We supply bagging lines to feed mills and seed and cement plants, where people still stack the bags by hand. We need a floor-standing, four-axis palletizing robot arm with a bag gripper, to work inside a fenced cell; its control cabinet is bought separately.

1. Volume: 300 a year. Cost to build: at most €35,000 each, without the cabinet.
2. Payload: 160 kg at the tool face, gripper included.
3. Bags: up to 50 kg, 380 to 450 mm wide, up to 650 mm long and 100 to 200 mm thick. Paper or woven plastic, often dusty.
4. Bags come on our roller conveyor: rollers at 100 mm pitch, with 50 mm gaps.
5. An emergency stop in mid-swing must not drop the bag.
6. It also lays card sheets of up to 1 kg between layers.
7. Reach: at least 2.8 m from the turning axis to the centre of the tool face, with half a turn either way from the conveyor.
8. At 2.0 m from the axis it must lay bags on any surface from 0.15 to 1.7 m above the floor.
9. Rate: 450 bags an hour on quarter-turn swings. Main drives last 20,000 working hours.
10. If the control fails at full speed, the machine itself must stop the swing.
11. Mass: at most 2,000 kg complete. A lift truck with 120 x 50 mm forks at 680 mm centres must be able to move it.
12. Floor: our eight M20 anchors, at the corners and mid-sides of a 980 x 1,030 mm rectangle.
13. Tool face, to fit customers' other tools: six M10 threads and two 10 mm dowel holes on a 125 mm circle, round an 80 mm pilot.
14. Supply: 400 V three-phase and air at 6 bar. Protection: IP54.

## Design

**What 160 kg at three metres does to a shoulder**

The payload and the reach set the size of everything. With 1,220 and 1,300 mm arms opened to 165°, the wrist is 2,498 mm from the shoulder. The shoulder stands 390 mm ahead of the turning axis and the tool face 255 mm beyond the wrist, so the reach is 3,143 mm.

The obvious layout is a plain chain with a motor at each joint. Its shoulder then feels the payload at the full 2.75 m: 160 × 9.81 × 2.75 = 4,320 N m, before any arm weight. An elbow drive out on the arm adds 85 kg × 9.81 × 1.22 = 1,020 N m. I put both drives at the shoulder instead. A crank and a rear link work the forearm through a parallelogram, and each drive feels only its own link's length. The payload now costs the shoulder 160 × 9.81 × 1.22 = 1,915 N m and the elbow 2,040 N m.

With the arms' own weight I estimate 4,900 N m to hold at the shoulder and 2,700 at the elbow. A 40 N m motor through 183:1 at 85% gives 6,220 N m. The same motor through 159:1 is limited by its reducer to 4,900. A spring balancer would relieve the shoulder, but it adds cost and mass that these margins don't call for. The price is a motor that carries the whole weight whenever the brake is off. The brake holds 85 × 183 = 15,600 N m.

The rear link is bowed for a reason. With the arms at 165° its pin line passes 176 mm from the shoulder axis, inside the arm drum's 210 mm radius. A 120 mm bow brings the link's inner edge out to 240 mm. The bow costs bending: at the reducer's 12,250 N m peak the link carries 12,250 / 0.176 = 70 kN, about 110 MPa in its I-section. Even soft 400-15 ductile iron yields only at 250 MPa, and the rated 4,900 N m, which recurs, gives 44.

**Keeping the bag level without a fifth motor**

A bag only ever needs to be level, so the wrist pivot needs no drive. Two rods and an elbow plate hand the turret's attitude on to the wrist. The four levelling arms are 568 mm long and stand 28° above level, so no rod comes near its dead centre: the shortest lever in the whole range is 172 mm. Taking all 160 kg at the bag's centre, up to 0.45 m from the pivot, the payload alone puts 160 × 9.81 × 0.45 / 0.172 = 4.1 kN into the lower rod. A hard stop may triple that.

The flange has a 12 N m motor and a hollow reducer good for 490 N m. I estimate the loaded gripper at 15 kg m², so half a turn in 2.4 s asks only 15 × 4 × 3.14 / 2.4² = 33 N m.

**The waist sets the pace**

At 450 bags an hour each bag has 8 s. Two quarter turns of 2.4 s leave 3.2 s for dipping and for working the fork. That asks 4 × 1.57 / 2.4² = 1.09 rad/s². With an estimated 2,900 kg m² at full reach it comes to 3,160 N m, against a rating of 3,140 and a peak of 7,850. By the reducer's life law, 6,000 × (15 / 6.25) × (3,140 / 3,160)^(10/3) gives 14,100 h of turning. The waist turns 60% of the time, so that is about 23,500 working hours. A larger reducer would allow faster programs; I keep this one and let the controller limit the duty. The same motor serves waist, shoulder and elbow, so we buy 900 of one kind a year, which helps the cost.

A fixed stop can't allow a full turn, because striker and stop take up part of the circle. A dog that slides 45 mm either way on a rod can. Past the end of its slide it folds a steel tube. The swing at 130°/s holds ½ × 2,900 × 2.27² = 7.5 kJ. A tube folding at an estimated 90 kN over 80 mm takes 7.2 kJ, and only the dog's friction, which I don't count on, could supply the rest.

**Getting under a soft bag**

Suction leaks on dusty woven bags, and jaws that close from both sides hit the bags already laid. I use one fork that slides in from one side. Eight tines, 19 mm thick at 100 mm pitch, pass between the rollers. As the fork withdraws 500 mm, a fixed plate strips the bag off. The cell must leave that side free.

Two pads press the bag down with 754 N each, and with 25 N more by their own weight. When the supply is cut, check valves trap the air in fork and pads. With friction of 0.6 at the rubber and 0.3 at the tines, 1,558 × 0.6 + 2,048 × 0.3 = 1,549 N holds the bag. I estimate 790 N in the hardest stop. That margin of 1.96 falls just short of the 2 that a friction grip is usually given, so the hardest stop must be eased to 774 N. The grip sets the pads' cylinders at 40 mm bore: the next smaller, 32 mm, would leave 1.3, which is thin for dusty bags. The wider pair adds 1.1 kg, out of the payload's last 10. Two suction cups on a 275 mm stroke reach 43 mm below the tines for the card sheets.

The gripper's plates and bars are aluminium 6061. They weigh about 72 kg; in steel they would be about 210 and use up the payload. The gripper comes to about 100 kg, and 150 with a bag.

**Iron, aluminium and a plain table**

At 300 a year, sand casting suits the hollow, many-sided pieces: patterns are affordable, while weldments would need jigs and long seams. Base, turret, lower arm, crank, rear link and rods are ductile iron. Forearm, elbow plate and wrist are cast A356, because the shoulder drive has to carry them. The castings need draft, cores with ways out, and stock on the seats. The forearm's bores are opened in one fixture, then ground.

The arm alone could lay a bag at 1.31 m, 2.0 m out. A 605 mm table brings that to 1.92 m. It is welded from plate and sawn square tube, which is cheaper than a taller casting. The base's seats are milled after welding. At full reach I estimate 12 kN m of tilting at the waist. The loaded machine's weight, over the floor plate's edge, gives only 1,860 × 9.81 × 0.515 = 9.4 kN m against it, so the anchors are working parts.

**Cables, assembly and service**

The harness rises through the hollow waist, follows the lower rod, crosses the elbow in a rolling U and runs inside the forearm. Loose loops of about a metre take up the twist at waist and flange. Motors, reducers, bearings, cylinders, ball guides and valves are bought.

The table is anchored first, then the base is set on a dowel and a diamond pin. The turret follows with its reducer. Crank and lower arm go between the cheeks, and their reducers are bolted in from outside. Then come forearm, wrist, upper rod, elbow plate, lower rod, harness and gripper. Motors come off from outside, and a hatch under the base opens the cable room. A motor takes its brake with it, and at shoulder and elbow that brake holds up to 4,900 and 2,700 N m. So only one of these two comes off at a time, and a service program first turns the gripper across the arm, with its fork plate toward the turret, and creeps the arms to where they can't fall: the lower arm back onto the turret's buffers, 47° from upright, and the forearm down onto the lower arm's. The turret's two buffers then bear 4,900 × sin 47° / 0.242 = 14.8 kN, or 3.8 MPa; the forearm's bear less. The polyurethane's grade must be chosen to bear that without creeping while a motor is off. An arm whose motor is dead hangs in a hoist's sling instead, with 4.0 kN at the elbow or 2.1 kN at the wrist.

**Check against the brief**

- Cost: not costed; quotes for castings and bought parts must show the €35,000. The shared motor, the missing balancer, the tube table and the sand castings serve it.
- Volume: the processes suit 300 a year.
- Payload: met on holding torque by estimate; the reducers' tilting ratings must be confirmed.
- Bags: met. Stripper settings run from 346 to 496 mm, the tines span 719 mm, and the pads close from 240 to 65 mm.
- Conveyor: met between the rollers, with 15 mm each side of a tine, but open at the frame. On the fork's side its frame must stay at least 30 mm below the roller tops, or the open fork strikes it, yet 50 mm rollers have their axles only 25 mm down. Can the buyer notch that side in the gaps?
- Bag held in a stop, and card sheets: to be tested, the first once the stop is eased.
- Reach: met, 3,143 mm against 2,800, with ±180°.
- Laying height: met, up to 1.92 m against 1.7, and down to 0.15 m, where the arms close to 67° and could close to 19°.
- Rate and life: to be tested. At full reach the waist works slightly above its rated torque. The lives of the shoulder's and elbow's reducers, and the times of dips and fork within the 3.2 s, must still be worked out.
- Runaway swing: not met. The tube alone falls just short, and a motor that still drives can add its peak: 120 N m through 140:1 at 85% is 14,300 N m, or 4.3 kJ over the 0.3 rad in which the tube folds. The tubes need a thicker wall, set by crush tests to take both without the dog's friction, and striker, rod, lugs and the arm's bearings must bear the higher force, about (7.5 + 4.3) / 0.08 = 148 kN. The model that follows doesn't have this change yet; it must be in it before release. A folded tube must be replaced. The arms' polyurethane buffers catch only slow overruns.
- Mass: met by estimate, 1,800 kg against 2,000.
- Lift truck: met, with pockets at 680 mm centres, 152 mm wide and 60 mm clear over the screw heads.
- Anchors, tool face and supply: the anchor holes lie on the 980 × 1,030 mm rectangle, but the anchors' pull in a hard stop must be worked out. The tool face is met, with six M10 and two 10 mm holes on 125 mm round an 80 mm pilot. The pads' force is reckoned at 6 bar; the motors' voltage must be matched to the 400 V cabinet.
- IP54: to be tested. Gear rooms, bearings and the base's cable room are sealed; the forearm is open, and only cables and hoses run in it.

design.py (build123d, millimetres) builds the pieces and their assembly, and ends with product, the parts list, where each made piece names the folder of its shop programs. Part 1 of 5:

FILE: design.py
"""Four-axis parallel-link palletizing robot on a welded table, with a fork gripper for bags."""

import math
from collections import defaultdict, namedtuple
from functools import cache

from build123d import *


# ---------------------------------------------------------------- Axes and pose
# Each link is drawn from its right side: x and y in the plane of the arm, z to the right.
TABLE_HEIGHT = 605
SHOULDER_OUT, SHOULDER_UP = 390, 360  # J2 from the waist axis and the turret's underside
LOWER_ARM_LENGTH, FOREARM_LENGTH = 1220, 1300
TAIL = (-590, 24)  # the rear link's pins, on the forearm and on the crank
LEVER = (500, 270)  # the upper rod's pins, on the elbow plate and on the wrist
LUG = (-500, 270)  # the lower rod's pins, on the elbow plate and on the turret
FLANGE_OUT, FLANGE_DOWN = 255, 159
ARM_MID = -50  # forearm and rear link lie left of the centre plane
J2, J3, J4 = -6, -23, 8  # lower arm from upright, forearm from level, flange
J1_RANGE, J2_RANGE, J3_RANGE, J4_RANGE = (-180, 180), (-44, 100), (-126, 10), (-270, 270)

# ---------------------------------------------------------------- Shop standards; plate, bar and tube have the stock's inch sizes
DRAFT, BLEND = 1.5, 8
EDGE_BREAK, SMALL_HOLE = 0.4, 20  # on the cut edges of plates, but for holes under this size
LEAD, SPOT, CORED = 1, 1, 5  # lead-in of seats and spigots; depth of spot faces; what a cored hole is smaller than its bore
SLIP, SNUG, CENTRED, LARGE_SLIP = 0.05, 0.02, 0.01, 0.1  # taken off the shaft's diameter; the third where both faces are ground
PRESS, BEARING_PRESS, HARD_PRESS = 0.03, 0.01, 0.07  # put on it; the last where no screw backs the fit up
SQUEEZED, GROOVE_WIDTH = 0.78, 1.3  # depth and width of a bought part's O-ring groove, times the cord
PITCH = {3: 0.5, 4: 0.7, 5: 0.8, 6: 1, 8: 1.25, 10: 1.5, 12: 1.75, 16: 2, 20: 2.5, 24: 3}
CLEARANCE = {3: 3.4, 4: 4.5, 5: 5.5, 6: 6.6, 8: 9, 10: 11, 12: 13.5, 16: 17.5, 20: 22}
HEAD = {3: 5.5, 4: 7, 5: 8.5, 6: 10, 8: 13, 10: 16, 12: 18, 16: 24, 20: 30}  # ISO 4762
KEY = {3: 2.5, 4: 3, 5: 4, 6: 5, 8: 6, 10: 8, 12: 10, 16: 14, 20: 17}
SUNK_HEAD, SUNK_KEY = 2.24, {5: 3, 6: 4, 8: 5, 12: 8}  # ISO 10642: the head, times the thread
DRAIN_PLUGS = {"Waist": (18, 1.5, 10), "Arm": (14, 1.5, 10), "Flange": (8, 1, 8)}  # DIN 906: thread, pitch, length
GAUGE_HOLE = (8, 10)  # a pair at each axis takes the mastering gauge's pins when that axis is at zero

# ---------------------------------------------------------------- Table
FLOOR_PLATE = (1030, 1080, 19.05)
ANCHOR_X, ANCHOR_Y, ANCHOR_D = 490, 515, 24
TRANSPORT_M20, TRANSPORT_M24 = ((490, 190), (385, 82)), (-220, 505)
TOP_PLATE, TOP_THICK, TOP_HOLE = 940, 25.4, 540
TOP_SEAT, BASE_DOWEL = 1.5, (12, 40)  # the seats for the base's feet are milled so deep once the table is welded
TOP_UNDER = TABLE_HEIGHT + TOP_SEAT - TOP_THICK
LEG, LEG_WALL, LEG_CORNER, LEG_AT = 152.4, 6.35, 12.7, 374
LEG_LENGTH = TOP_UNDER - FLOOR_PLATE[2]
GUSSET = (130, 260, 12.7)

# ---------------------------------------------------------------- Base
BASE_FLANGE, BASE_SOLE, BASE_FLANGE_TOP = 860, 4, 30
BASE_FOOT, BASE_BOLT_OUT, BASE_BOLT_SIDE, BASE_BOLT_SINK = (400, 90), 375, 150, 8
BASE_BODY, BASE_CORNER, BASE_TOP, BASE_SLOPE, BASE_BOSS_D, BASE_BOSS_TOP = (620, 520), 120, 130, 4, 400, 145
BASE_WALL, BASE_SEAT, BASE_CEILING, BASE_FLOOR = 18, 135, 102, 28
HATCH_D, HATCH_THICK, HATCH_UP, HATCH_OPENING, HATCH_RING_D, HATCH_PCD, HATCH_BOLTS = 522, 3.04, 12, 476, 492, 508, 12
BASE_DRAIN_AT, BASE_DRAIN_UP, BASE_CLIP_AT, BASE_CLIP_UP = 62, 112, (-140, 98), 80
POCKET, POCKET_WALL, POCKET_CORNER, POCKET_LENGTH, POCKET_AT, POCKET_BOLTS = (177.8, 101.6), 12.7, 25.4, 150, (345, 340), 90
EYE_BOLT_AT, EYE_BOLT_BOSS = (385, 205), (46, 5)
EARTH_AT, WAIST_GAUGE_AT = (-190, -120), (239, 135)
PANEL, PANEL_UP, PANEL_WINDOW, PANEL_BOLTS, PANEL_GASKET = (276, 72, 4.76), 73, (232, 42), (256, 58), (5, 3.5)  # gasket: free and fitted
POWER_INLET_AT, POWER_INLET, POWER_INLET_CUT, POWER_INLET_BOLTS = 46, (140, 43, 29), (108, 35), (130, 32)  # housing size 24B
PANEL_SOCKETS = ((-56, 0, 40), (-100, 12, 16), (-100, -12, 16))  # place and fine thread: signals, air twice
BATTERY_CASE, BATTERY_AT, BATTERY_TURN, BATTERY_BOLTS = (90, 130, 60), (-135, -216), 55, ((-25, 52), (39, -10))
CELL_D, CELL_LENGTH, CELL_PITCH = 26.2, 50, 34  # IEC R14
BOARD, BOARD_BOLTS, BOARD_AT, BOARD_POST, BOARD_SOCKET = (80, 50, 1.6), (70, 40), (208, 120), 8, 30
# The waist's stop: the striker pushes a dog along its rod until it meets a crush tube, a degree past the full turn either way. A tube folds at about
# 90 kN for 80 mm, which takes 7.2 kJ. The arm has 7.5 kJ at full speed, reach and load, and a motor that still drives adds 4.3 kJ: the tubes' wall
# must be made thicker, by crush tests, before release. A folded tube is renewed
STRIKER_D, STRIKER_DOWN, STRIKER_SUNK, STRIKER_AT, STRIKER_PAD = 50, 37, 44, 275, (90, 62)
DOG, DOG_HUB, DOG_FIN, DOG_PLAY, DOG_AT, DOG_UP = (76.2, 101.6, 80), 64, 30, 45, 264, 172
DOG_ROD_D, DOG_BORE, DOG_PAD, DOG_PAD_GAP = 44.45, 45, (56, 170), 0.5  # the pad under the dog keeps it upright
CRUSH_D, CRUSH_WALL, CRUSH_LENGTH, CRUSH_FOOT, CRUSH_SPIGOT = 63.5, 3, 115, 5, (50, 40)
DOG_LUG, DOG_LUG_AT, DOG_LUG_TOP = (86, 54), 219, 206  # at the base's flange

# ---------------------------------------------------------------- Motors, reducers and gears
Motor = namedtuple("Motor", "side pilot pcd bolt shaft reach key body cap cap_d plug kg")
LARGE_MOTOR = Motor(174, 114.3, 200, 12, 35, 79, (10, 8, 50), 192, 57, 150, (40, 48, 76), 28)
SMALL_MOTOR = Motor(130, 110, 145, 8, 24, 58, (8, 7, 36), 120, 40, 110, (23, 32, 48), 9)
MOTOR_FLANGE, MOTOR_SHOULDER, POWER_SOCKET_UP, SOCKET_LENGTH = 18, 10, 50, 14
ENCODER_PLUG, SIGNAL_PLUG, SENSOR_PLUG = (17, 24, 42), (16, 20, 40), (8, 12, 34)  # thread, outside, length
MOTOR_CORD, MOTOR_RING_LAND = 3, 7  # the O-ring in a motor's face
# z = 0 is the flange's seat; case and carrier run from, to along z; ring: the O-ring in the output face; rated: N m.
Reducer = namedtuple("Reducer", "flange body pcd bolt bolts case carrier_d carrier bore out_pcd out_bolt out_bolts ring ratio rated kg")
WAIST_RV = Reducer(440, 376, 410, 12, 16, (-15, 88), 330, (-12, 110), 140, 260, 16, 12, (200, 3), 35.6, 3140, 80)
SHOULDER_RV = Reducer(395, 353, 374, 12, 16, (-90, 40), 315, (-113, 43), 70, 255, 16, 12, (290, 3), 183, 7000, 102)
ELBOW_RV = Reducer(325, 284, 305, 12, 16, (-70, 40), 250, (-90, 43), 70, 190, 16, 12, (225, 3), 159, 4900, 57)
WRIST_RV = Reducer(232, 190, 212, 8, 8, (-12, 56), 160, (-10, 62), 80, 100, 8, 12, (84, 2), 32.5, 490, 15)
REDUCER_FLANGE, PILOT_DEPTH, MOUNT_RELIEF, CASE_CORD, CASE_RING_AT = 30, 8, 12, 2, -6
DiamondPin = namedtuple("DiamondPin", "shank_d shank head_d head")
CARRIER_DOWEL = DiamondPin(12, 15, 16, 15)  # a solid reducer's pilot centres its link, and one diamond pin sets the angle
BASE_PIN = DiamondPin(10, 15, BASE_DOWEL[0] - LARGE_SLIP, 15)  # the round dowel places the base on the table; this pin sets the angle, and gives way toward the dowel
SHOULDER_BOLT, ELBOW_BOLT, CARRIER_BOLT_DEPTH, CASE_THREAD = 160, 130, 28, 23
# Spur stage from an upright motor to the centre gear on a hollow reducer
Stage = namedtuple("Stage", "module pinion wheel face pinion_hub bearing pcd bolt bore wheel_up motor_up")
WAIST_STAGE = Stage(2.5, 26, 102, 28, 54, (100, 125, 13), 148, 8, 110, 51, 130)  # bearing 61820
WRIST_STAGE = Stage(2, 35, 80, 16, 40, (65, 85, 10), 104, 6, 68, 32, 92)  # bearing 61813
BACKLASH, PINION_KEEPER, WHEEL_PILOT, WHEEL_PRESS = 0.15, (44, 6), 6, 0.02
SLEEVE_LAND, SLEEVE_RELIEF = 4, 2  # the input sleeve bears on the outer ring of the gear's bearing only
WAIST_MOTOR_BEARING, WAIST_MOTOR_TURN, WRIST_MOTOR_TURN = -100, 260, 270
WAIST_TUBE, WAIST_TUBE_SEAT, WAIST_TUBE_LENGTH, WAIST_SEAL = (101.6, 88.9), 100, 253, (100, 125, 12)
WRIST_TUBE, WRIST_TUBE_SEAT, WRIST_TUBE_LENGTH, WRIST_SEAL = (66.675, 57.15), 65, 164, (65, 85, 10)
TUBE_GAP, TUBE_TRACK = 8, 58
ENTRY_SPIGOT, ENTRY_FLANGE, ENTRY_BOLTS, WAIST_SEAL_DEPTH = 10, 4, 140, 26  # the sealed plate that grips the cables above the waist tube
POWER_D, WRIST_POWER_D, ENCODER_D, SIGNALS_D, AIR_D = 16, 10, 7, 8, 10
# The two bundles in the waist tube: y of the middle, and each line's x and y from there and its diameter
MOTOR_BUNDLE = -20, {"J1 power": (-10.4, 0, POWER_D), "J2 power": (5.2, -9, POWER_D), "J3 power": (5.2, 9, POWER_D), "J1 encoder": (-7, -12, ENCODER_D), "J2 encoder": (14, 0, ENCODER_D)}
ARM_BUNDLE = 20, {"J4 power": (0, 10.5, WRIST_POWER_D), "J4 encoder": (0, 0, ENCODER_D), "signals": (-10.5, 0, SIGNALS_D), "air": (0, -10.5, AIR_D), "vacuum air": (10.5, 0, AIR_D),
                  "J3 encoder": (10, 10, ENCODER_D)}

# ---------------------------------------------------------------- Turret
TUB_FLANGE_D, TUB_D, TUB_SOLE, TUB_FLANGE_TOP, TUB_TOP = 500, 464, 8, 32, 115
TUB_RING_D, TUB_ROOM_D, TUB_FLOOR, TUB_CEILING, TUB_BOSS_D, TUB_BOSS_TOP = 444, 424, 37, 92, 156, 125
MOTOR_PAD = 186
SADDLE_HALF, SADDLE_R, SADDLE_WALL, SADDLE_TOE, SADDLE_END = 218, 201, 20, 250, 400
CHEEK_FACE, REDUCER_SEAT, RIGHT_CHEEK, LEFT_CHEEK = 225, 175, 115, -128
CHEEK_HOLE_D, CHEEK_HOLE_AT, CHEEK_BLEND = 60, (255, 100), 20  # the core hole in the right cheek's inner wall; the floor's corners at the drums
RIGHT_DRUM_D, LEFT_DRUM_D = 480, 410
FRAME_FROM, FRAME_TO, FRAME_BACK, FRAME_TOP, LUG_D = -190, -222, -178, 545, 124
STOP_FACE, STOP_UP, STOP_PITCH, STOP_PAD = 405, 112, 70, (38, 72)
BUFFER_D, BUFFER_HIGH = 50, 45  # met 3 degrees past each end of the shoulder's range, and when the arms close under 19 or open over 166 degrees
BACK_STOP, BACK_STOP_ACROSS = (242, 240), (12, 66)  # radius and angle about the shoulder
SHOULDER_GAUGE, ELBOW_GAUGE, GAUGE_IN = 150, 30, 15  # angles about the shoulder; from the edge of each drum
COVER_FLANGE, COVER_HIGH, COVER_FLAT_D, COVER_BOLT_EDGE, COVER_BOLTS, COVER_SPIGOT = 14, 24, 324, 17, 12, 5
COVER_GROOVE, COVER_CORD, COVER_BOSS, NIPPLE_PCD = (4.763, 3.2), 4, 3, 304
SEAT_D, SEAT_FLANGE, SEAT_SPIGOT_D, SEAT_SPIGOT, SEAT_PCD, SEAT_BOLTS = 278, 12, 230, 22, 254, 18
SEAT_GROOVE, SEAT_CORD, SEAT_RING_D = (4.15, 2.8), 3.5, 223.5
GUARD_THICK, GUARD_HALF, GUARD_BAR, GUARD_FROM, GUARD_RADIUS, GUARD_CORNER = 9.53, 130, 50, -122, 16, 20
GUARD_FLAT, GUARD_SLOPE, GUARD_RAMP, GUARD_LIP, GUARD_BOLTS = 135, 22, 185, 60, (14, 44)

# ---------------------------------------------------------------- Lower arm
# Rows: x along the link, y from, y to, z from, z to.
LOWER_ARM_ROWS = (
    (60, -170, 112, -100, 100), (250, -168, 84, -100, 100), (420, -165, 68, -100, 100), (790, -165, 66, -100, 100),
    (860, -165, 66, -122, 102), (950, -162, 68, -200, 107), (1020, -146, 70, -208, 108), (1220, -73, 73, -208, 108),
)
LOWER_DRUM_D, LOWER_DRUM_RIGHT, LOWER_DRUM_LEFT = 420, 110, -50
LOWER_ARM_WALL, MOUNT_THICK = 14, 32
CORE_HOLE, CORE_HOLES = (108, 70), (322, 542, 762)
EAR_D, EAR_PLATE, FORK_ROOT = 156, 42, ((1050, -190), (1095, -60), (1095, 10), (985, 95))
ARM_LUG, ARM_BUFFER_AT, ARM_BUFFERS_ACROSS = (100, 200, -240, 84), 936, (-100, -10)
BACK_LUG, BACK_BUFFER_AT, BACK_BUFFERS_ACROSS = (268, 85, 103, -14, 92), 942, (-92, -8)  # lug: radius, angles from and to, z from and to
ARM_DRAIN, CRANK_DRAIN = 120, -30

# ---------------------------------------------------------------- Crank and rear link
CRANK_DRUM_D, CRANK_RIGHT, CRANK_LEFT, CRANK_MID = 390, -55, -110, -72
CRANK_ROWS = (
    (-590, -34, 82, -123, 23), (-470, -58, 48, -123, 23), (-400, -80, 26, -119, -8),
    (-310, -110, -2, -108, -54), (-220, -152, -32, -106, -58), (-120, -186, -60, -106, -58),
)
FORK_INNER, FORK_OUTER, FORK_BOSS_D, FORK_PAD, LINK_PIN_HEAD = 44, 75, 124, (70, 2), (58, 4)
LINK_BOW, LINK_KNEE, LINK_DEPTH, LINK_HALF, LINK_WEB, LINK_RIM, LINK_EYE_D, LINK_EYE_HALF = 120, 275, 112, 30, 16, 18, 116, 36

# ---------------------------------------------------------------- Forearm
# Rows: x along the link, y from, y to, half the width.
FOREARM_ROWS = (
    (-590, -36, 84, 73), (-480, 2, 130, 74), (-390, 32, 176, 79), (-300, 46, 246, 86), (-210, 42, 286, 90),
    (-130, 0, 297, 90), (-70, -62, 300, 90), (0, -86, 301, 90), (70, -62, 301, 90), (115, 5, 300, 90),
    (165, 82, 299, 90), (260, 116, 290, 86), (450, 88, 245, 72), (800, 17, 160, 68), (1100, -48, 80, 68),
    (1190, -62, 68, 68), (1300, -66, 66, 68),
)
FOREARM_EDGE, FOREARM_TIP_D, FOREARM_BOSS_D = 20, 136, 96
FOREARM_WALL, FOREARM_BOSS_DEPTH, FOREARM_BARREL_D = 12, 44, 76
BOSS_RIGHT, ELBOW_BOSS_LEFT, WRIST_BOSS_LEFT = 45, -145, -122
FOREARM_SLOTS, FOREARM_SLOT, TAIL_SLOT_END, NOSE_SLOT, NOSE_FLOOR = (440, 720, 1000), (96, 56), -430, 160, -30
SIDE_WINDOW, SIDE_WINDOW_UP, SIDE_WINDOW_CORNER = (170, 110), 190, 24
ARM_COVER, ARM_COVER_BOLTS = (200, 160, 3.04), (170, 134)

# ---------------------------------------------------------------- Pivots
SHAFT_D, MAIN_BEARING, SPACER, MAIN_SEAL, HUB_SEAL = 50, (50, 90, 32), (62, 25), (62, 90, 10), (62, 80, 10)
EAR_GAP, EAR_LIP, KEEPER_THICK, SHAFT_SHORT, SHAFT_LEAD = 5, (76, 5), 10, 1, 1.5
SHIM, HUB_SHIM, PLATE_SEAL = (78, 89.9, 1), (50.2, 62, 1), (62, 100, 10)
EAR_NIPPLE = (70, 36, 28)  # radius, z from the forearm's boss, and the slant that leads behind the seal
EAR_FACE = SPACER[1] + MAIN_BEARING[2] + KEEPER_THICK  # from the forearm's boss
CAP_D, CAP_THICK, CAP_PCD, CAP_BOLTS, CAP_RECESS_D = 150, 12, 122, 6, 76
PIN_D, PIN_COLLAR_D, PIN_BEARING, PIN_SEAL, PIN_KEEPER_D, PIN_BOSS, PIN_BOSS_D = 40, 50, (40, 74, 42), (50, 62, 7), 49, 45, 116
EYE_D, EYE_HALF, EYE_SPIGOT = 112, 28, 5
EYE_CAP_D, EYE_CAP_THICK, EYE_PCD, EYE_BOLTS, LINK_RING_THICK = 106, 7, 90, 4, 5
EYE_MID = EAR_GAP + LINK_RING_THICK + EYE_HALF  # from a stub pin's boss
ROD_DEPTH, ROD_HALF, ROD_RIM, ROD_WEB = 52, 22, 10, 12

# ---------------------------------------------------------------- Clips of the harness
BASE_CLIP, ARM_CLIP, TOOL_CLIP, MOTOR_CLIP, CLIP_TAB, CLIP_THICK, ROD_CLIPS = 38, 34, 24, POWER_D + ENCODER_D, 10, 1.5, (270, 950)
# On the tub: x, y, height and turn. The waist motor's cables have one clip, the shoulder's one, and the elbow's one on each side of the crank's way
TUB_PAD, TUB_PAD_TOP = (54, 32, 20), 128
TUB_ARM_CLIP, TUB_MOTOR_CLIPS = (-178, 47, TUB_TOP, -90), ((-180, -62, TUB_TOP, 90), (80, -175, TUB_PAD_TOP, 0), (142, 18, TUB_TOP, 0), (28, 152, TUB_PAD_TOP, 0))
ENCODER_CLIP_AT = (-25, -28)  # on the side of the waist motor's pad
# At the elbow the harness lies in a U between plate and forearm: radius and angle of the U's end on each
LOOP_OUTER, LOOP_INNER, CLIP_BOSS_D, CLIP_BOSS_HIGH = (275, 78), (165, 123), 28, 8
FOREARM_CLIP_PAD, FOREARM_CLIP_RIB, FOREARM_CLIP_LEAN, WRIST_CLAMP_AT, WRIST_CLAMP_RIB = 14, 16, 11, 150, (50, 24)
TRIM_THICK, TRIM_LIP, NOSE_TRIM_DEEP = 3, 5, 20

# ---------------------------------------------------------------- Elbow plate and wrist
PLATE_RIGHT, PLATE_NOTCH, PLATE_WEB, PLATE_RIM, PLATE_HUB_LIP = -251, 175, 16, 18, 24
PLATE_LEFT = PLATE_RIGHT - PIN_BOSS
HUB_STACK = ELBOW_BOSS_LEFT - 3 * SPACER[1] - MAIN_BEARING[2]  # where the plate's bearings begin
HUB_SHOULDER = HUB_STACK - MAIN_BEARING[2], HUB_STACK - MAIN_BEARING[2] - SPACER[1] - HUB_SHIM[2]  # between the cups, which stand back to back
HUB_RIGHT, HUB_LEFT = HUB_STACK + PLATE_HUB_LIP, HUB_SHOULDER[1] - MAIN_BEARING[2] - KEEPER_THICK
LEVER_FACE = PLATE_RIGHT + 2 * EYE_MID
LEVER_FROM, LEVER_TO, LEVER_WEB = -133, -170, 16
WRIST_UNDER, WRIST_TUB_D, WRIST_PAD = -72, 240, 167
WRIST_ROOM_D, WRIST_PINION_ROOM, WRIST_PINION_FLOOR, WRIST_KEEPER_WELL = 180, 92, 27, (54, 20)
WRIST_CEILING, WRIST_TOP, WRIST_BOSS_TOP, WRIST_ARM = 62, 78, 88, (58, 92)  # heights above the underside
JUNCTION_BOX, JUNCTION_AT = (80, 70, 42), (385, 165)
WRIST_CLIP_AT, WRIST_GAUGE, FLANGE_DRAIN = (8, 100), -45, (36.3, 60, 13)  # drain: radius, angle, z
TOOL_FLANGE_D, TOOL_FLANGE_THICK, TOOL_PCD, TOOL_BORE, TOOL_PILOT, TOOL_THREAD_DEPTH = 160, 25, 125, 56, (80, 6), 21

# ---------------------------------------------------------------- Gripper
# x along the bag, y the way the tines point, z = 0 at the tool flange.
GRIPPER_OFFSET, ADAPTER_HEIGHT, DECK_THICK = 172, 45, 19.05
ADAPTER_DOWEL = DiamondPin(8, 12, 10, 10)  # one in each face sets the angle; the pilot centres the adapter on the flange, and a round dowel on the deck
DECK_UNDER = -ADAPTER_HEIGHT - DECK_THICK
DECK_HALF, DECK_FRONT, DECK_BACK, DECK_TAB, DECK_TONGUE = 362, -246, 312, (468, 116, 224), 80
DECK_WINDOWS = ((110, 150, 25, -130, -50), (120, 60, 25, -125, 205), (120, 60, 25, 125, 205))
STRIPPER_STEP, STRIPPER_STEPS = 30, 6  # the stripper is set for bags from 346 to 496 wide, so the tines reach the back plate under each
FORK_FACE, FORK_THICK, FORK_BOTTOM, FORK_STROKE, FORK_SINK = -290, 38.1, -455, 500, 11
FORK_CORNER = 9  # for the end mill
FORK_OUTLINE = ((380, -68), (386, -165), (240, -252), (240, -455), (163, -455), (102, -315), (40, -355), (40, -455))
FORK_TRIANGLE, FORK_PENTAGON = ((108, -142), (256, -142), (146, -228)), ((30, -144), (74, -258), (0, -302))
SLIDE_AT, SLIDE_BAR, SLIDE_LENGTH, SLIDE_BOLTS = 335, (38.1, 60.325), 695, (-16, -46)
GUIDE_SEAT, RAIL_PLAY, SLIDE_DOWEL, SLIDE_DOWELS_AT = 1.5, 0.4, (6, 20), 11  # rails and blocks lie so deep in milled seats
SLIDE_PIN = DiamondPin(6, 8, 8, 10)  # each slide bar is placed by a round dowel and set in angle by a diamond pin
# Two shock absorbers at each end of the fork's stroke: thread, pitch, length, stroke
ABSORBER, ABSORBER_NUT, ABSORBER_AT, ABSORBER_Z = (14, 1.5, 70, 12), (21, 7), 295, (-105, -135)
STOP_BLOCK, STOP_BLOCK_AT, STOP_BLOCK_BOLTS, FORK_DOG, FORK_DOG_FACE, FORK_DOG_BOLTS = (25.4, 38.1, 88), -206, 20, (31.75, 25.4, 44), FORK_STROKE - 165, 22
RAIL, RAIL_END, RAIL_PITCH, RAIL_BOLTS, BLOCK, BLOCK_HOLES, GUIDE_HEIGHT, BLOCKS_AT = (20, 17.5), 45, 60, 11, (44, 77), (32, 36), 30, (-190, -105)  # size 20
BLOCK_THREAD, BLOCK_SINK = 6, (10, 3)  # a size 20 block is tapped M5 x 6; the deck's counterbores for its screws
TINE_BAR, TINE_THICK, TINE_PITCH, TINES, TINE_BOLTS = (730, 76.2, 22.225), 19.05, 100, 8, 56
TINE_TIP, TINE_TOP, TINE_SOLE, TINE_HEEL = 273, -548, -578, 75
TINE_BAR_BOLTS = (-200, 0, 200)
FORK_CYLINDER_AT, FORK_CYLINDER_SIDE, FORK_CYLINDER_FROM, FORK_CYLINDER_BOLTS = -104, 65, -205, 36
FORK_BORE_D, FORK_ROD, FORK_THREAD, ROD_NUT, GUIDED_BORE = 50, 20, (16, 1.5), (24, 8), 32
FORK_SPARE, COUPLER, COUPLER_BOLTS = 5, (56, 12, 25), 42  # the piston stops so far from its caps; coupler: side, flange, height
STRIPPER_HALF, BACK_HALF, SIDE_PLATE_THICK = 362, 392, 4.76
STRIPPER_AT, STRIPPER_Z, BACK_AT, BACK_Z = -65, (-530, -252), TINE_TIP + 8, (-530, -168)
HANGER, HANGER_AT, STRIPPER_BOLTS, HANGER_TOP_BOLTS = (50.8, 25.4, 330), 250, (-285, -370), 28
GUIDED, GUIDED_PLATE, GUIDED_BOLTS, GUIDED_GAP = (112, 48), 12, (96, 30), 8  # compact guided cylinder, bore 32
PAD_GUIDED, PAD_BORE = (120, 54), 40  # the pads' cylinders are wider, to hold the bag by friction in a hard stop
PAD_STROKE, PAD_AT, PAD, PAD_FACING = 175, (150, 110), (250, 170, 6.35), 3
LIFT_STROKE, LIFT_TOP, LIFT_ANGLE, LIFT_FOOT = 275, 50, (76.2, 9.525), (70, 170, 9.53)
CUP_D, CUP_HIGH, CUP_STUD, CUP_PITCH = 50, 52, 16, 144
VALVES, VALVES_AT, VALVE_PITCH, VALVE_SLICES, VALVE_BOLTS, DECK_CLIP_AT = (130, 64, 56), (150, -178), 19, 6, 110, (250, 54)
CHECK_VALVE, CHECK_VALVE_AT = (16, 36, 18), -9


# ---------------------------------------------------------------- Places
FLIP = Rot(180, 0, 0)
SIDE = Rot(90, 0, 0)  # a link's own axes, seen from the right
UPRIGHT = Rot(-90, 0, 0)  # in a link's axes: z upward
BOTTOM = (Align.CENTER, Align.CENTER, Align.MIN)
SIDES = (-1, 1)


def polar(radius, degrees):
    return radius * math.cos(math.radians(degrees)), radius * math.sin(math.radians(degrees))


def up(z):
    return Pos(0, 0, z)


def down(z):
    """A face at z that looks along -z."""
    return Pos(0, 0, z) * FLIP


def radial(radius, degrees, z):
    """A place on a rim about z, looking outward."""
    return Rot(0, 0, degrees) * Pos(radius, 0, z) * Rot(0, 90, 0)


def circle_of(count, pcd, at=Location(), start=None):
    start = 180 / count if start is None else start
    return [at * Pos(*polar(pcd / 2, start + 360 * k / count)) for k in range(count)]


def corners_of(size, at=Location()):
    return [at * Pos(i * size[0] / 2, j * size[1] / 2) for i in (-1, 1) for j in (-1, 1)]


def quarters(places):
    return [Rot(0, 0, 90 * k) * at for k in range(4) for at in places]


def raised(places, z):
    return [at * up(z) for at in places]


def clip_centre(d):
    """The middle of a P-clip's loop, from its screw; the cables run along y."""
    return Pos(d / 2 + CLIP_TAB, 0, d / 2 + CLIP_THICK)


# ---------------------------------------------------------------- Holes: each goes along -z from its place
Drilled = namedtuple("Drilled", "at d depth flat tap length pitch ream sink", defaults=(False, 0, 0, 0, False, 0))


def through(places, thread, depth, sunk=False):
    return [Drilled(at, CLEARANCE[thread], depth + 1, sink=sunk * SUNK_HEAD * thread) for at in places]


def tapped(places, thread, length, pitch=None):
    pitch = pitch or PITCH[thread]
    return [Drilled(at, round(thread - pitch + 0.01, 1), length + 3 * pitch, tap=thread, length=length, pitch=pitch) for at in places]


def spot_faced(places, d, depth):
    """Flat-bottomed, from depth above each place down to it."""
    return [Drilled(at * up(depth), d, depth, flat=True) for at in places]


def reamed(places, d, depth):
    return [Drilled(at, d, depth, ream=True) for at in places]


def drain(at, plug, depth):
    d, pitch, length = DRAIN_PLUGS[plug]
    return [Drilled(at * up(1), d - pitch, depth + 1, tap=d, length=length + 1 + 2 * pitch, pitch=pitch)]


def nipple_holes(places, depth):
    """On a curved face, in a counterbore whose drill's point clears the nipple's hexagon."""
    sunk = 13
    return [hole for at in raised(places, sunk) for hole in (Drilled(at, 14, sunk - 1.2), Drilled(at, 5, sunk + depth, tap=6, length=sunk + 10, pitch=1))]


def revolved(points):
    with BuildPart() as part:
        with BuildSketch(Plane.XZ):
            Polygon(*points, align=None)
        revolve(axis=Axis.Z)
    return part.part


@cache
def hole_shape(d, depth, flat, tap, length, pitch, ream, sink):
    mouth = [(sink / 2, 0), (d / 2, (d - sink) / 2)] if sink else [(tap / 2, 0), (tap / 2, -length), (d / 2, -length)] if tap else [(d / 2, 0)]
    return revolved([(0, 0), *mouth, (d / 2, -depth), (0, -depth - (0 if flat else 0.3 * d))])


def drill(holes):
    for kind in dict.fromkeys(hole[1:] for hole in holes):
        add([hole.at * hole_shape(*kind) for hole in holes if hole[1:] == kind], mode=Mode.SUBTRACT)


# A machined bore: its place on the face, and (diameter, depth) of each step.
Seat = namedtuple("Seat", "at steps")


def bore(seats):
    for seat in seats:
        points, top = [(0, 0)], 0
        for d, depth in seat.steps:
            points += [(d / 2 + LEAD, -top), (d / 2, -top - LEAD), (d / 2, -depth)]
            top = depth
        add(seat.at * revolved([*points, (0, -top)]), mode=Mode.SUBTRACT)


# ---------------------------------------------------------------- Turned shapes
# (diameter, up to z) of each step outside and inside, from z = start; the size of the edge breaks.
Turned = namedtuple("Turned", "outer inner start edge", defaults=((), 0, LEAD))


def half_section(shape):
    """The closed outline in radius and z, with a chamfer on each outside corner."""
    def stairs(steps):
        starts = [shape.start, *(to for _, to in steps)]
        return [point for (d, to), begin in zip(steps, starts) for point in ((d / 2, begin), (d / 2, to))]

    corners = stairs(shape.outer) + stairs(shape.inner or [(0, shape.outer[-1][1])])[::-1]
    points = []
    for a, b, c in zip([corners[-1], *corners], corners, [*corners[1:], corners[0]]):
        before, after = Vector(b) - Vector(a), Vector(c) - Vector(b)
        if b[0] > 0 and before.cross(after).Z > 0 and min(before.length, after.length) > 2.2 * shape.edge:
            points += [tuple(Vector(b) + way.normalized() * shape.edge)[:2] for way in (-before, after)]
        else:
            points.append(b)
    return points


def turn(shape):
    add(revolved(half_section(shape)))


def turned_piece(shape, holes=()):
    with BuildPart() as piece:
        turn(shape)
        drill(holes)
    return piece.part


def ring(inner_d, outer_d, height, edge=0.5):
    return turned_piece(Turned([(outer_d, height)], [(inner_d, height)], edge=edge))


# ---------------------------------------------------------------- Outlines and drafted bodies
def outline(*corners):
    """A polygon whose corners (x, y, radius) are rounded."""
    face = Face(Wire.make_polygon([corner[:2] for corner in corners]))
    for x, y, radius in corners:
        if radius:
            face = face.fillet_2d(radius, [face.vertices().sort_by_distance((x, y, 0))[0]])
    return face if face.normal_at().Z > 0 else -face


def belt(*circles, inset=0):
    """The outline that runs anticlockwise round circles (x, y, radius); a negative radius is a hollow."""
    circles = [(Vector(x, y), radius - inset) for x, y, radius in circles]
    runs = []
    for (a, ra), (b, rb) in zip(circles, circles[1:] + circles[:1]):
        out = (b - a).normalized().rotate(Axis.Z, -math.degrees(math.acos((ra - rb) / (b - a).length)))
        runs.append((a + out * ra, b + out * rb))
    edges = []
    for (start, end), (following, _) in zip(runs, runs[1:] + runs[:1]):
        edges += [Edge.make_line(start, end), Edge.make_tangent_arc(end, end - start, following)]
    return Face(Wire(edges))


def disc(d, x=0, y=0):
    return Face(Wire.make_circle(d / 2, Plane((x, y, 0))))


def oblong(width, height, radius, x=0, y=0):
    return outline(*((x + i * width / 2, y + j * height / 2, radius) for i, j in ((-1, -1), (1, -1), (1, 1), (-1, 1))))


def eased(faces, radius):
    """The faces with their sharp corners rounded."""
    def sharp(face):
        for vertex in face.vertices():
            ways = [edge % (0 if (edge @ 0 - Vector(vertex)).length < 1e-4 else 1) for edge in face.edges() if edge.distance_to(vertex) < 1e-4]
            if abs(ways[0].dot(ways[1])) < 0.99:
                yield vertex

    rounded = [face.fillet_2d(radius, list(sharp(face))) for face in faces]
    return [face if face.normal_at().Z > 0 else -face for face in rounded]


def drafted(face, start, end, edge=0, draft=DRAFT):
    """The face at z = start, drawn to z = end with draft; the far edge is rounded."""
    with BuildPart() as part:
        extrude(face, abs(end - start), taper=draft)
        if edge:
            fillet(part.faces().filter_by(Plane.XY).sort_by(Axis.Z)[-1].edges(), edge)
    return up(start) * (part.part if end > start else part.part.mirror(Plane.XY))


def slab(face, low, parting, high, edge=0):
    with BuildPart() as part:
        add([drafted(face, parting, z, edge) for z in (low, high)])
    return part.part


def prism(face, start, end, edge=0):
    with BuildPart() as part:
        extrude(up(start) * face, end - start, dir=(0, 0, 1))
        if edge:
            fillet(part.edges().filter_by(Plane.XY), edge)
    return part.part


def blend_on(part, shape, radius=BLEND):
    """Adds the shape, and rounds the corner where it meets what is there."""
    add(shape)
    fillet(part.edges(Select.NEW), radius)


def row_at(rows, x):
    """The row at x, on curves that pass through the given rows and never overshoot them."""
    def slope(k, i):
        rates = [(b[i] - a[i]) / (b[0] - a[0]) for a, b in zip(rows[max(k - 1, 0):k + 1], rows[max(k - 1, 0) + 1:k + 2])]
        return 2 * rates[0] * rates[-1] / (rates[0] + rates[-1]) if rates[0] * rates[-1] > 0 else 0

    k = min(max(sum(row[0] <= x for row in rows) - 1, 0), len(rows) - 2)
    span = rows[k + 1][0] - rows[k][0]
    t = (x - rows[k][0]) / span
    return [(1 - t) ** 2 * ((1 + 2 * t) * rows[k][i] + t * span * slope(k, i))
            + t * t * ((3 - 2 * t) * rows[k + 1][i] + (t - 1) * span * slope(k + 1, i)) for i in range(1, len(rows[0]))]


def lofted(rows, parting, edge, wall=0, span=None, step=30):
    """A link's body through its rows, with flat sides, round edges and draft from the parting. With wall: the room inside."""
    start, end = span or (rows[0][0], rows[-1][0])
    count, sections = round((end - start) / step), []
    for k in range(count + 1):
        x = start + (end - start) * k / count
        steep = [math.hypot(1, (b - a) / 40) for a, b in zip(row_at(rows, x - 20), row_at(rows, x + 20))]
        y0, y1, z0, z1 = (size + way * wall * s for size, way, s in zip(row_at(rows, x), (1, -1, 1, -1), steep))
        lean0, lean1 = (math.tan(math.radians(DRAFT)) * s for s in steep[:2])
        high, low = z1 - parting, parting - z0
        ends = [(y0, parting), (y0 + lean0 * high, z1), (y1 - lean1 * high, z1), (y1, parting), (y1 - lean1 * low, z0), (y0 + lean0 * low, z0)]
        edges, last = [], Vector(x, *ends[0])
        for a, b, c in zip(ends, ends[1:] + ends[:1], ends[2:] + ends[:2]):
            a, b, c = (Vector(x, *point) for point in (a, b, c))
            back = edge * (b.Z != parting)
            edges.append(Edge.make_line(last, last := b - (b - a).normalized() * back))
            if back:
                edges.append(Edge.make_tangent_arc(last, b - a, last := b + (c - b).normalized() * back))
        sections.append(Wire(edges))
    return Solid.make_loft(sections)


def spur_outline(module, teeth):
    """Involute teeth of 20 degrees with a gap on +x, as a hob leaves them."""
    pitch, angle = module * teeth / 2, math.radians(20)
    base, root, tip = pitch * math.cos(angle), pitch - 1.25 * module, pitch + module
    involute = lambda a: math.tan(a) - a
    gap = lambda r: math.degrees((math.pi * module + 2 * BACKLASH) / 4 / pitch - involute(angle) + involute(math.acos(min(base / r, 1))))
    foot = root + 0.38 * module
    radii = [foot + (tip - foot) * k / 4 for k in range(5)]
    floor = gap(foot) - math.degrees(0.38 * module / root)
    edges = []
    for k in range(teeth):
        at = lambda r, a: Vector(*polar(r, 360 * k / teeth + a))
        rise, fall = [at(r, gap(r)) for r in radii], [at(r, 360 / teeth - gap(r)) for r in radii]
        floors = at(root, -floor), at(root, floor), at(root, 360 / teeth - floor)
        edges += [Edge.make_line(*floors[:2]), Edge.make_tangent_arc(floors[1], floors[1] - floors[0], rise[0]), Edge.make_spline(rise),
                  Edge.make_three_point_arc(rise[-1], at(tip, 180 / teeth), fall[-1]), Edge.make_spline(fall),
                  Edge.make_tangent_arc(floors[2], at(1, 360 / teeth - 90), fall[0])]
    return Face(Wire(edges))


def flat_piece(face, thickness, holes=()):
    with BuildPart() as piece:
        extrude(face, thickness, dir=(0, 0, 1))
        drill(holes)
    return piece.part


def rims(face):
    """The outline and the openings of a plate's face, without its holes for screws."""
    return [wire for wire in face.wires() if wire.length > math.pi * SMALL_HOLE]


def broken_plate(face, thickness, holes=()):
    with BuildPart() as piece:
        extrude(face, thickness, dir=(0, 0, 1))
        chamfer([edge for side in piece.faces().filter_by(Plane.XY) for wire in rims(side) for edge in wire.edges()], EDGE_BREAK)
        drill(holes)
    return piece.part


def box_tube(width, height, wall, corner, length, holes=()):
    with BuildPart() as tube:
        with BuildSketch():
            RectangleRounded(width, height, corner)
            RectangleRounded(width - 2 * wall, height - 2 * wall, corner - wall, mode=Mode.SUBTRACT)
        extrude(amount=length)
        drill(holes)
    return tube.part


def flat_bar(width, height, length, holes):
    with BuildPart() as bar:
        Box(width, height, length, align=BOTTOM)
        drill(holes)
    return bar.part


def boss_d(d, height):
    """What the draft leaves of a boss's diameter, so far from the parting."""
    return round(d - 2 * abs(height) * math.tan(math.radians(DRAFT)), 1)


def rim_chamfers(bosses):
    """What the chamfer mill takes off the rims of machined faces, each (place, diameter)."""
    return [at * revolved([(d / 2 - LEAD - 1, 1), (d / 2 + LEAD, 1), (d / 2 + LEAD, -2 * LEAD)]) for at, d in bosses]


def casting(body, cores=(), seats=(), holes=()):
    """A casting as finished: its body less its cores, bored and drilled."""
    with BuildPart() as piece:
        add(body)
        for core in cores:
            add(core, mode=Mode.SUBTRACT)
        bore(seats)
        drill(holes)
    return piece.part


# ---------------------------------------------------------------- Table
FLOOR_HOLES = (
    tapped([Pos(x, side * y, FLOOR_PLATE[2]) for x, y in TRANSPORT_M20 for side in (-1, 1)], 20, FLOOR_PLATE[2] + 5)
    + tapped([Pos(TRANSPORT_M24[0], side * TRANSPORT_M24[1], FLOOR_PLATE[2]) for side in (-1, 1)], 24, FLOOR_PLATE[2] + 6)
)
BASE_BOLTS = quarters([Pos(BASE_BOLT_OUT, side * BASE_BOLT_SIDE) for side in (-1, 1)])
BASE_FEET = quarters([Pos(BASE_BOLT_OUT, 0) * Rot(0, 0, 90)])
BASE_DOWELS = [at * Rot(0, 0, 90) for at in BASE_FEET[::2]]  # the round dowel and the diamond pin; x lies along the line between them
TOP_SEATS = [at * up(TOP_THICK - TOP_SEAT) * oblong(BASE_FOOT[0] + 10, BASE_FOOT[1] + 10, 20) for at in BASE_FEET]
TOP_HOLES = (tapped(raised(BASE_BOLTS, TOP_THICK - TOP_SEAT), 20, TOP_THICK + 5)
             + [hole for at, d in zip(raised(BASE_DOWELS, TOP_THICK - TOP_SEAT), (BASE_DOWEL[0], BASE_PIN.shank_d)) for hole in reamed([at], d, TOP_THICK)])
LEG_VENT = [Drilled(Pos(0, -LEG / 2, 60) * SIDE, 6, LEG_WALL + 1)]


def floor_plate_face():
    with BuildSketch() as face:
        RectangleRounded(*FLOOR_PLATE[:2], 10)
        with Locations([(i * ANCHOR_X, j * ANCHOR_Y) for i in (-1, 0, 1) for j in (-1, 0, 1) if i or j]):
            Circle(ANCHOR_D / 2, mode=Mode.SUBTRACT)
    return face.face()


def make_floor_plate():
    return broken_plate(floor_plate_face(), FLOOR_PLATE[2], FLOOR_HOLES)


def top_plate_face():
    with BuildSketch() as face:
        RectangleRounded(TOP_PLATE, TOP_PLATE, 20)
        Circle(TOP_HOLE / 2, mode=Mode.SUBTRACT)  # the way to the base's hatch
    return face.face()


def make_top_plate():
    with BuildPart() as plate:
        add(broken_plate(top_plate_face(), TOP_THICK))
        extrude(TOP_SEATS, TOP_SEAT, dir=(0, 0, 1), mode=Mode.SUBTRACT)
        drill(TOP_HOLES)
    return plate.part


def make_leg():
    return box_tube(LEG, LEG, LEG_WALL, LEG_CORNER, LEG_LENGTH, LEG_VENT)


def gusset_face():
    width, height, land = GUSSET
    return outline((0, 0, 0), (0, -height, 0), (land, -height, 0), (width, -land, 0), (width, 0, 0))


def make_gusset():
    return flat_piece(gusset_face(), GUSSET[2])


# ---------------------------------------------------------------- Base
BASE_ROOF = BASE_TOP - 20  # its underside
POCKET_PLACES = [Pos(i * POCKET_AT[0], j * POCKET_AT[1], BASE_FLANGE_TOP) for i in (-1, 1) for j in (-1, 1)]
POCKET_SCREWS = [at * Pos(side * POCKET_BOLTS / 2, 0) for at in POCKET_PLACES for side in (-1, 1)]
LIFTING_EYES = [Pos(i * EYE_BOLT_AT[0], j * EYE_BOLT_AT[1], BASE_FLANGE_TOP + EYE_BOLT_BOSS[1]) for i in SIDES for j in SIDES]
EYE_SPOTS = spot_faced(LIFTING_EYES, EYE_BOLT_BOSS[0] + 4, SPOT)
EARTH_PLACE = Pos(*EARTH_AT, BASE_ROOF) * FLIP * Rot(0, 0, 170)
WALL_LEAN = math.tan(math.radians(BASE_SLOPE))
PANEL_PLACE = Pos(-BASE_BODY[0] / 2 + (PANEL_UP - BASE_FLANGE_TOP) * WALL_LEAN, 0, PANEL_UP) * Rot(0, BASE_SLOPE - 90, 0) * Rot(0, 0, -90)
PANEL_SCREWS = [Pos(i * PANEL_BOLTS[0] / 2, j * PANEL_BOLTS[1] / 2) for i in (-1, 0, 1) for j in SIDES]
BATTERY_PLACE = Pos(*BATTERY_AT, BASE_TOP) * Rot(0, 0, BATTERY_TURN)
BATTERY_LEAD = (10, 52)
BOARD_PLACE = Pos(*polar(*BOARD_AT), BASE_ROOF) * Rot(0, 0, BOARD_AT[1] - 90) * FLIP
BASE_CLIPS = [Pos(BASE_CLIP_AT[0], side * BASE_CLIP_AT[1], BASE_CLIP_UP) * Rot(0, 0, -90 * side) * FLIP for side in SIDES]
BASE_DRAIN = radial(BASE_BODY[1] / 2 - (BASE_DRAIN_UP - BASE_FLANGE_TOP) * WALL_LEAN, 90, BASE_DRAIN_UP)
DOG_PLACE = Pos(-DOG_AT, 0, DOG_UP) * SIDE  # z along the rod
DOG_FOOT = Pos(-DOG_AT, 0, DOG_UP - DOG_HUB / 2 - DOG_PAD_GAP)
DOG_LUG_FACE, DOG_LUG_LEDGE = DOG[2] / 2 + DOG_PLAY + CRUSH_LENGTH, DOG_UP - CRUSH_D / 2 - 2
DOG_LUG_FACES = [DOG_PLACE * Rot(0, angle, 0) * up(-DOG_LUG_FACE) for angle in (0, 180)]  # z toward the dog
ROD_SCREW_AT = CRUSH_SPIGOT[1] / 2
ROD_SCREWS = [at * Pos(0, DOG_LUG_TOP - DOG_UP, -ROD_SCREW_AT) * UPRIGHT for at in DOG_LUG_FACES]
DOG_LUG_HOLES = [Drilled(at * down(-DOG_LUG[1]), CRUSH_SPIGOT[0], DOG_LUG[1] + 6) for at in DOG_LUG_FACES] + through(ROD_SCREWS, 8, DOG_LUG_TOP - DOG_UP - DOG_BORE / 4)
HATCH_SCREWS = circle_of(HATCH_BOLTS, HATCH_PCD)
WAIST_CARRIER_SCREWS = circle_of(WAIST_RV.out_bolts, WAIST_RV.out_pcd, down(BASE_CEILING + SPOT))
BASE_SCREWS = raised(BASE_BOLTS, BASE_FLANGE_TOP - BASE_BOLT_SINK)  # their heads lie under the way of a lift truck's forks
BASE_SPOTS, CARRIER_SPOTS = spot_faced(BASE_SCREWS, 36, BASE_BOLT_SINK), spot_faced(WAIST_CARRIER_SCREWS, 28, SPOT)
BASE_SEATS = [Seat(up(BASE_BOSS_TOP), [(WAIST_RV.carrier_d, BASE_BOSS_TOP - BASE_SEAT), (WAIST_TUBE_SEAT, BASE_BOSS_TOP - BASE_CEILING + 1)])]
HATCH_SEATS = [Seat(down(BASE_SOLE), [(HATCH_D + 2, HATCH_UP - BASE_SOLE)])]

BASE_HOLES = (
    through(BASE_SCREWS, 20, BASE_FLANGE_TOP) + BASE_SPOTS + through(WAIST_CARRIER_SCREWS, 16, BASE_SEAT - BASE_CEILING) + CARRIER_SPOTS
    + reamed(raised(BASE_DOWELS[:1], BASE_FLANGE_TOP), BASE_DOWEL[0], BASE_FLANGE_TOP + 1) + reamed([Pos(*polar(*WAIST_GAUGE_AT), BASE_TOP)], *GAUGE_HOLE)
    + reamed([BASE_DOWELS[1] * FLIP], BASE_DOWEL[0], BASE_PIN.head + 2)  # blind, so that the diamond pin is captive
    + tapped(POCKET_SCREWS, 16, BASE_FLANGE_TOP + 4) + tapped(LIFTING_EYES, 20, BASE_FLANGE_TOP + 8) + EYE_SPOTS + tapped([EARTH_PLACE, *BASE_CLIPS], 6, 12)
    + tapped([PANEL_PLACE * at for at in PANEL_SCREWS], 6, 12) + tapped(corners_of(BOARD_BOLTS, BOARD_PLACE), 3, 8)
    + tapped([BATTERY_PLACE * Pos(*at) for at in BATTERY_BOLTS], 6, 12) + through([BATTERY_PLACE * Pos(*BATTERY_LEAD)], 8, 30)
    + DOG_LUG_HOLES + tapped([down(HATCH_UP) * at for at in HATCH_SCREWS], 6, 10.5)
    + drain(BASE_DRAIN, "Waist", round(BASE_DRAIN.position.Y) - BASE_DRAIN_AT) + [Drilled(Pos(0, BASE_DRAIN_AT + 2, BASE_SEAT), 8, BASE_SEAT - BASE_DRAIN_UP)]
)


def base_plan(inset=0):
    return oblong(BASE_BODY[0] - 2 * inset, BASE_BODY[1] - 2 * inset, BASE_CORNER - inset)


def base_body(stock=0):
    with BuildPart() as base:
        add(drafted(oblong(BASE_FLANGE, BASE_FLANGE, 40), BASE_SOLE, BASE_FLANGE_TOP, 4))
        add(drafted(base_plan(), BASE_FLANGE_TOP, BASE_TOP, 18, BASE_SLOPE))
        fillet(base.faces().filter_by(Plane.XY).sort_by(Axis.Z)[1].inner_wires()[0].edges(), 5)
        add(drafted(disc(BASE_BOSS_D), BASE_TOP, BASE_BOSS_TOP + stock, draft=BASE_SLOPE))
        fillet(base.faces().filter_by(Plane.XY).sort_by(Axis.Z)[-2].inner_wires()[0].edges(), BLEND)
        add([at * drafted(oblong(*BASE_FOOT, 20), BASE_SOLE, -stock) for at in BASE_FEET])
        add([at * drafted(disc(EYE_BOLT_BOSS[0]), -EYE_BOLT_BOSS[1], SPOT, draft=BASE_SLOPE) for at in LIFTING_EYES])
        add(DOG_FOOT * drafted(oblong(*DOG_PAD, 6), BASE_TOP - 6 - DOG_FOOT.position.Z, stock, draft=BASE_SLOPE))
        add([drafted(oblong(*DOG_LUG, 8, -DOG_AT, side * DOG_LUG_AT), BASE_FLANGE_TOP, DOG_LUG_TOP + stock) for side in SIDES])
        # The room for the cables, its hatch, and what hangs from its roof
        add(drafted(base_plan(BASE_WALL), BASE_FLOOR, BASE_ROOF, 8, BASE_SLOPE), mode=Mode.SUBTRACT)
        add(drafted(disc(HATCH_OPENING), BASE_SOLE, BASE_FLOOR), mode=Mode.SUBTRACT)
        add(drafted(disc(WAIST_RV.carrier_d + 20), BASE_ROOF, BASE_CEILING, draft=30))
        add(drafted(oblong(36, BASE_BODY[1] / 2 - 70, 10, 0, BASE_BODY[1] / 4 + 23), BASE_ROOF, BASE_DRAIN_UP - 16, draft=10))
        add([at * drafted(disc(26), BASE_CLIP_UP - BASE_ROOF, 0, draft=3) for at in BASE_CLIPS])
        if stock:
            add(drafted(disc(HATCH_D - 2 * stock), BASE_SOLE, HATCH_UP - stock), mode=Mode.SUBTRACT)
            add(drafted(disc(WAIST_RV.carrier_d - 2 * stock), BASE_BOSS_TOP + stock, BASE_SEAT + stock), mode=Mode.SUBTRACT)
            add(drafted(disc(WAIST_TUBE_SEAT - 2 * stock), BASE_SEAT + stock, BASE_CEILING), mode=Mode.SUBTRACT)
    return base.part


def base_window():
    return PANEL_PLACE * prism(oblong(*PANEL_WINDOW, 10), -BASE_WALL - 20, 20)


def make_base():
    groove = prism(disc(HATCH_RING_D + COVER_GROOVE[0]) - disc(HATCH_RING_D - COVER_GROOVE[0]), HATCH_UP, HATCH_UP + COVER_GROOVE[1])
    lug_faces = prism(oblong(DOG_LUG[0], 2 * DOG_LUG_FACE, 0, -DOG_AT) - oblong(DOG_LUG[0], 2 * DOG_LUG_AT - DOG_LUG[1], 0, -DOG_AT), DOG_LUG_LEDGE, DOG_LUG_TOP)
    return casting(base_body(), [base_window(), groove, lug_faces], BASE_SEATS + HATCH_SEATS, BASE_HOLES)


def pierced(face, places, thread):
    """The face with clearance holes."""
    with BuildSketch() as sketch:
        add(face)
        with Locations(places):
            Circle(CLEARANCE[thread] / 2, mode=Mode.SUBTRACT)
    return sketch.face()


def hatch_face():
    return pierced(disc(HATCH_D), HATCH_SCREWS, 6)


def make_hatch():
    return flat_piece(hatch_face(), HATCH_THICK)


DOG_HOLES = [Drilled(up(DOG[2] / 2), DOG_BORE, DOG[2] + 1, sink=DOG_BORE + 2 * LEAD)]


def make_waist_dog():
    """A hub that slides on the rod, with a fin in the striker's way."""
    with BuildPart() as dog:
        with BuildSketch(Plane.XZ.offset(DOG_HUB / 2)):
            Rectangle(DOG[0], DOG[2])
        extrude(amount=-DOG_HUB)
        with BuildSketch(Plane.XZ.offset(DOG_HUB / 2)):
            Rectangle(DOG[0], DOG_FIN)
        extrude(amount=-DOG[1])
        drill(DOG_HOLES)
    return dog.part


DOG_ROD_HALF = DOG_LUG_FACE + CRUSH_SPIGOT[1]
DOG_ROD_HOLES = tapped([Pos(0, DOG_ROD_D / 2, side * (DOG_LUG_FACE + ROD_SCREW_AT)) * UPRIGHT for side in SIDES], 8, 24)


def make_dog_rod():
    with BuildPart() as rod:
        Cylinder(DOG_ROD_D / 2, 2 * DOG_ROD_HALF)
        drill(DOG_ROD_HOLES)
    return rod.part


CRUSH_TUBE = Turned([(CRUSH_SPIGOT[0] - LARGE_SLIP, 0), (CRUSH_D, CRUSH_LENGTH)], [(DOG_BORE, CRUSH_FOOT), (CRUSH_D - 2 * CRUSH_WALL, CRUSH_LENGTH)], -CRUSH_SPIGOT[1], 0.5)
CRUSH_HOLES = through([radial(CRUSH_SPIGOT[0] / 2, 90, -ROD_SCREW_AT)], 8, CRUSH_SPIGOT[0] / 4)


def make_crush_tube():
    return turned_piece(CRUSH_TUBE, CRUSH_HOLES)


STRIKER_SHAPE, STRIKER_HOLES = Turned([(STRIKER_D - SNUG, STRIKER_SUNK)], start=-STRIKER_DOWN), tapped([up(STRIKER_SUNK)], 16, 26)


def make_striker():
    return turned_piece(STRIKER_SHAPE, STRIKER_HOLES)


POCKET_KEY_HOLE = 32  # in the top wall, over each screw, for a socket bit
POCKET_FACES = [Pos(0, -POCKET[1] / 2, (POCKET_LENGTH + side * POCKET_BOLTS) / 2) * SIDE for side in (-1, 1)]
POCKET_HOLES = through(POCKET_FACES, 16, POCKET_WALL) + [Drilled(at * down(-POCKET[1]), POCKET_KEY_HOLE, POCKET_WALL + 1) for at in POCKET_FACES]


def make_fork_pocket():
    return box_tube(*POCKET, POCKET_WALL, POCKET_CORNER, POCKET_LENGTH, POCKET_HOLES)


POWER_INLET_PLACE = Pos(POWER_INLET_AT, 0, PANEL[2])
PANEL_HOLES = ([hole for *at, thread in PANEL_SOCKETS for hole in tapped([Pos(*at, PANEL[2])], thread, PANEL[2] + 3, 1.5)]
               + tapped(corners_of(POWER_INLET_BOLTS, POWER_INLET_PLACE), 4, PANEL[2] + 2))


def panel_face():
    return pierced(oblong(*PANEL[:2], 6) - oblong(*POWER_INLET_CUT, 2, POWER_INLET_AT), PANEL_SCREWS, 6)


def make_connector_panel():
    return flat_piece(panel_face(), PANEL[2], PANEL_HOLES)


def make_panel_gasket():
    return flat_piece(pierced(oblong(*PANEL[:2], 6) - oblong(*PANEL_WINDOW, 4), PANEL_SCREWS, 6), PANEL_GASKET[0])


def make_battery_board():
    return flat_piece(oblong(*BOARD[:2], 0), BOARD[2], [Drilled(at, 3.2, BOARD[2] + 1) for at in corners_of(BOARD_BOLTS, up(BOARD[2]))])


# ---------------------------------------------------------------- Turret
J2_AT = (SHOULDER_OUT, SHOULDER_UP)
LUG_AT = (SHOULDER_OUT + LUG[0], SHOULDER_UP + LUG[1])
CHEEKS = (Pos(*J2_AT) * up(CHEEK_FACE), Pos(*J2_AT) * down(-CHEEK_FACE))
CHEEK_DRIVES = ((SHOULDER_RV, RIGHT_DRUM_D, CHEEK_FACE - RIGHT_CHEEK), (ELBOW_RV, LEFT_DRUM_D, CHEEK_FACE + LEFT_CHEEK))
RECESS, SPIGOT_DEPTH = CHEEK_FACE - REDUCER_SEAT, 35
LUG_FACE = Pos(*LUG_AT) * down(PLATE_LEFT)
LUG_SPOT = spot_faced([LUG_FACE * down(-PIN_BOSS)], PIN_COLLAR_D, 2)
TURRET_BUFFERS = [Pos(STOP_FACE, STOP_UP, side * STOP_PITCH / 2) * Rot(0, 90, 0) for side in (-1, 1)]
BACK_STOP_PLACE = Pos(*J2_AT) * Rot(0, 0, BACK_STOP[1]) * Pos(BACK_STOP[0], BUFFER_HIGH)
TURRET_BUFFERS += [BACK_STOP_PLACE * up(z) * SIDE for z in BACK_STOP_ACROSS]
STRIKER_PLACE = UPRIGHT * Pos(STRIKER_AT, 0)
STRIKER_SCREW = STRIKER_PLACE * up(STRIKER_PAD[1])
STRIKER_SPOT, STRIKER_SEAT = spot_faced([STRIKER_SCREW], 28, 36), Seat(STRIKER_PLACE * FLIP, [(STRIKER_D, STRIKER_SUNK)])
ENTRY_SCREWS = circle_of(2, ENTRY_BOLTS, start=0)
FRAME_CLAMP = Pos(FRAME_BACK + 45, 400) * down(FRAME_TO) * Rot(0, 0, 180)
TUB_CLAMP, *MOTOR_CLAMPS = (UPRIGHT * Pos(x, y, z) * Rot(0, 0, angle) for x, y, z, angle in (TUB_ARM_CLIP, *TUB_MOTOR_CLIPS))
GUARD_PLACE = UPRIGHT * Pos(GUARD_FROM, 0, TUB_TOP) * Rot(0, 0, 180)
GUARD_SCREWS = [Pos(x, side * (GUARD_HALF - GUARD_BAR / 2)) for x in GUARD_BOLTS for side in (-1, 1)]


def centre_distance(stage):
    return stage.module * (stage.pinion + stage.wheel) / 2


def recess_d(reducer):
    return reducer.flange + 7


def seat_depth(reducer):
    return 2 - reducer.case[0]


def case_seat(at, reducer):
    """In an underside, for a hollow reducer's case."""
    return Seat(at * FLIP, [(reducer.body, seat_depth(reducer))])


def cover_bolts(drum_d, at=Location()):
    return circle_of(COVER_BOLTS, drum_d - 2 * COVER_BOLT_EDGE, at)


WAIST_PINION_AT = Pos(*polar(centre_distance(WAIST_STAGE), WAIST_MOTOR_BEARING))
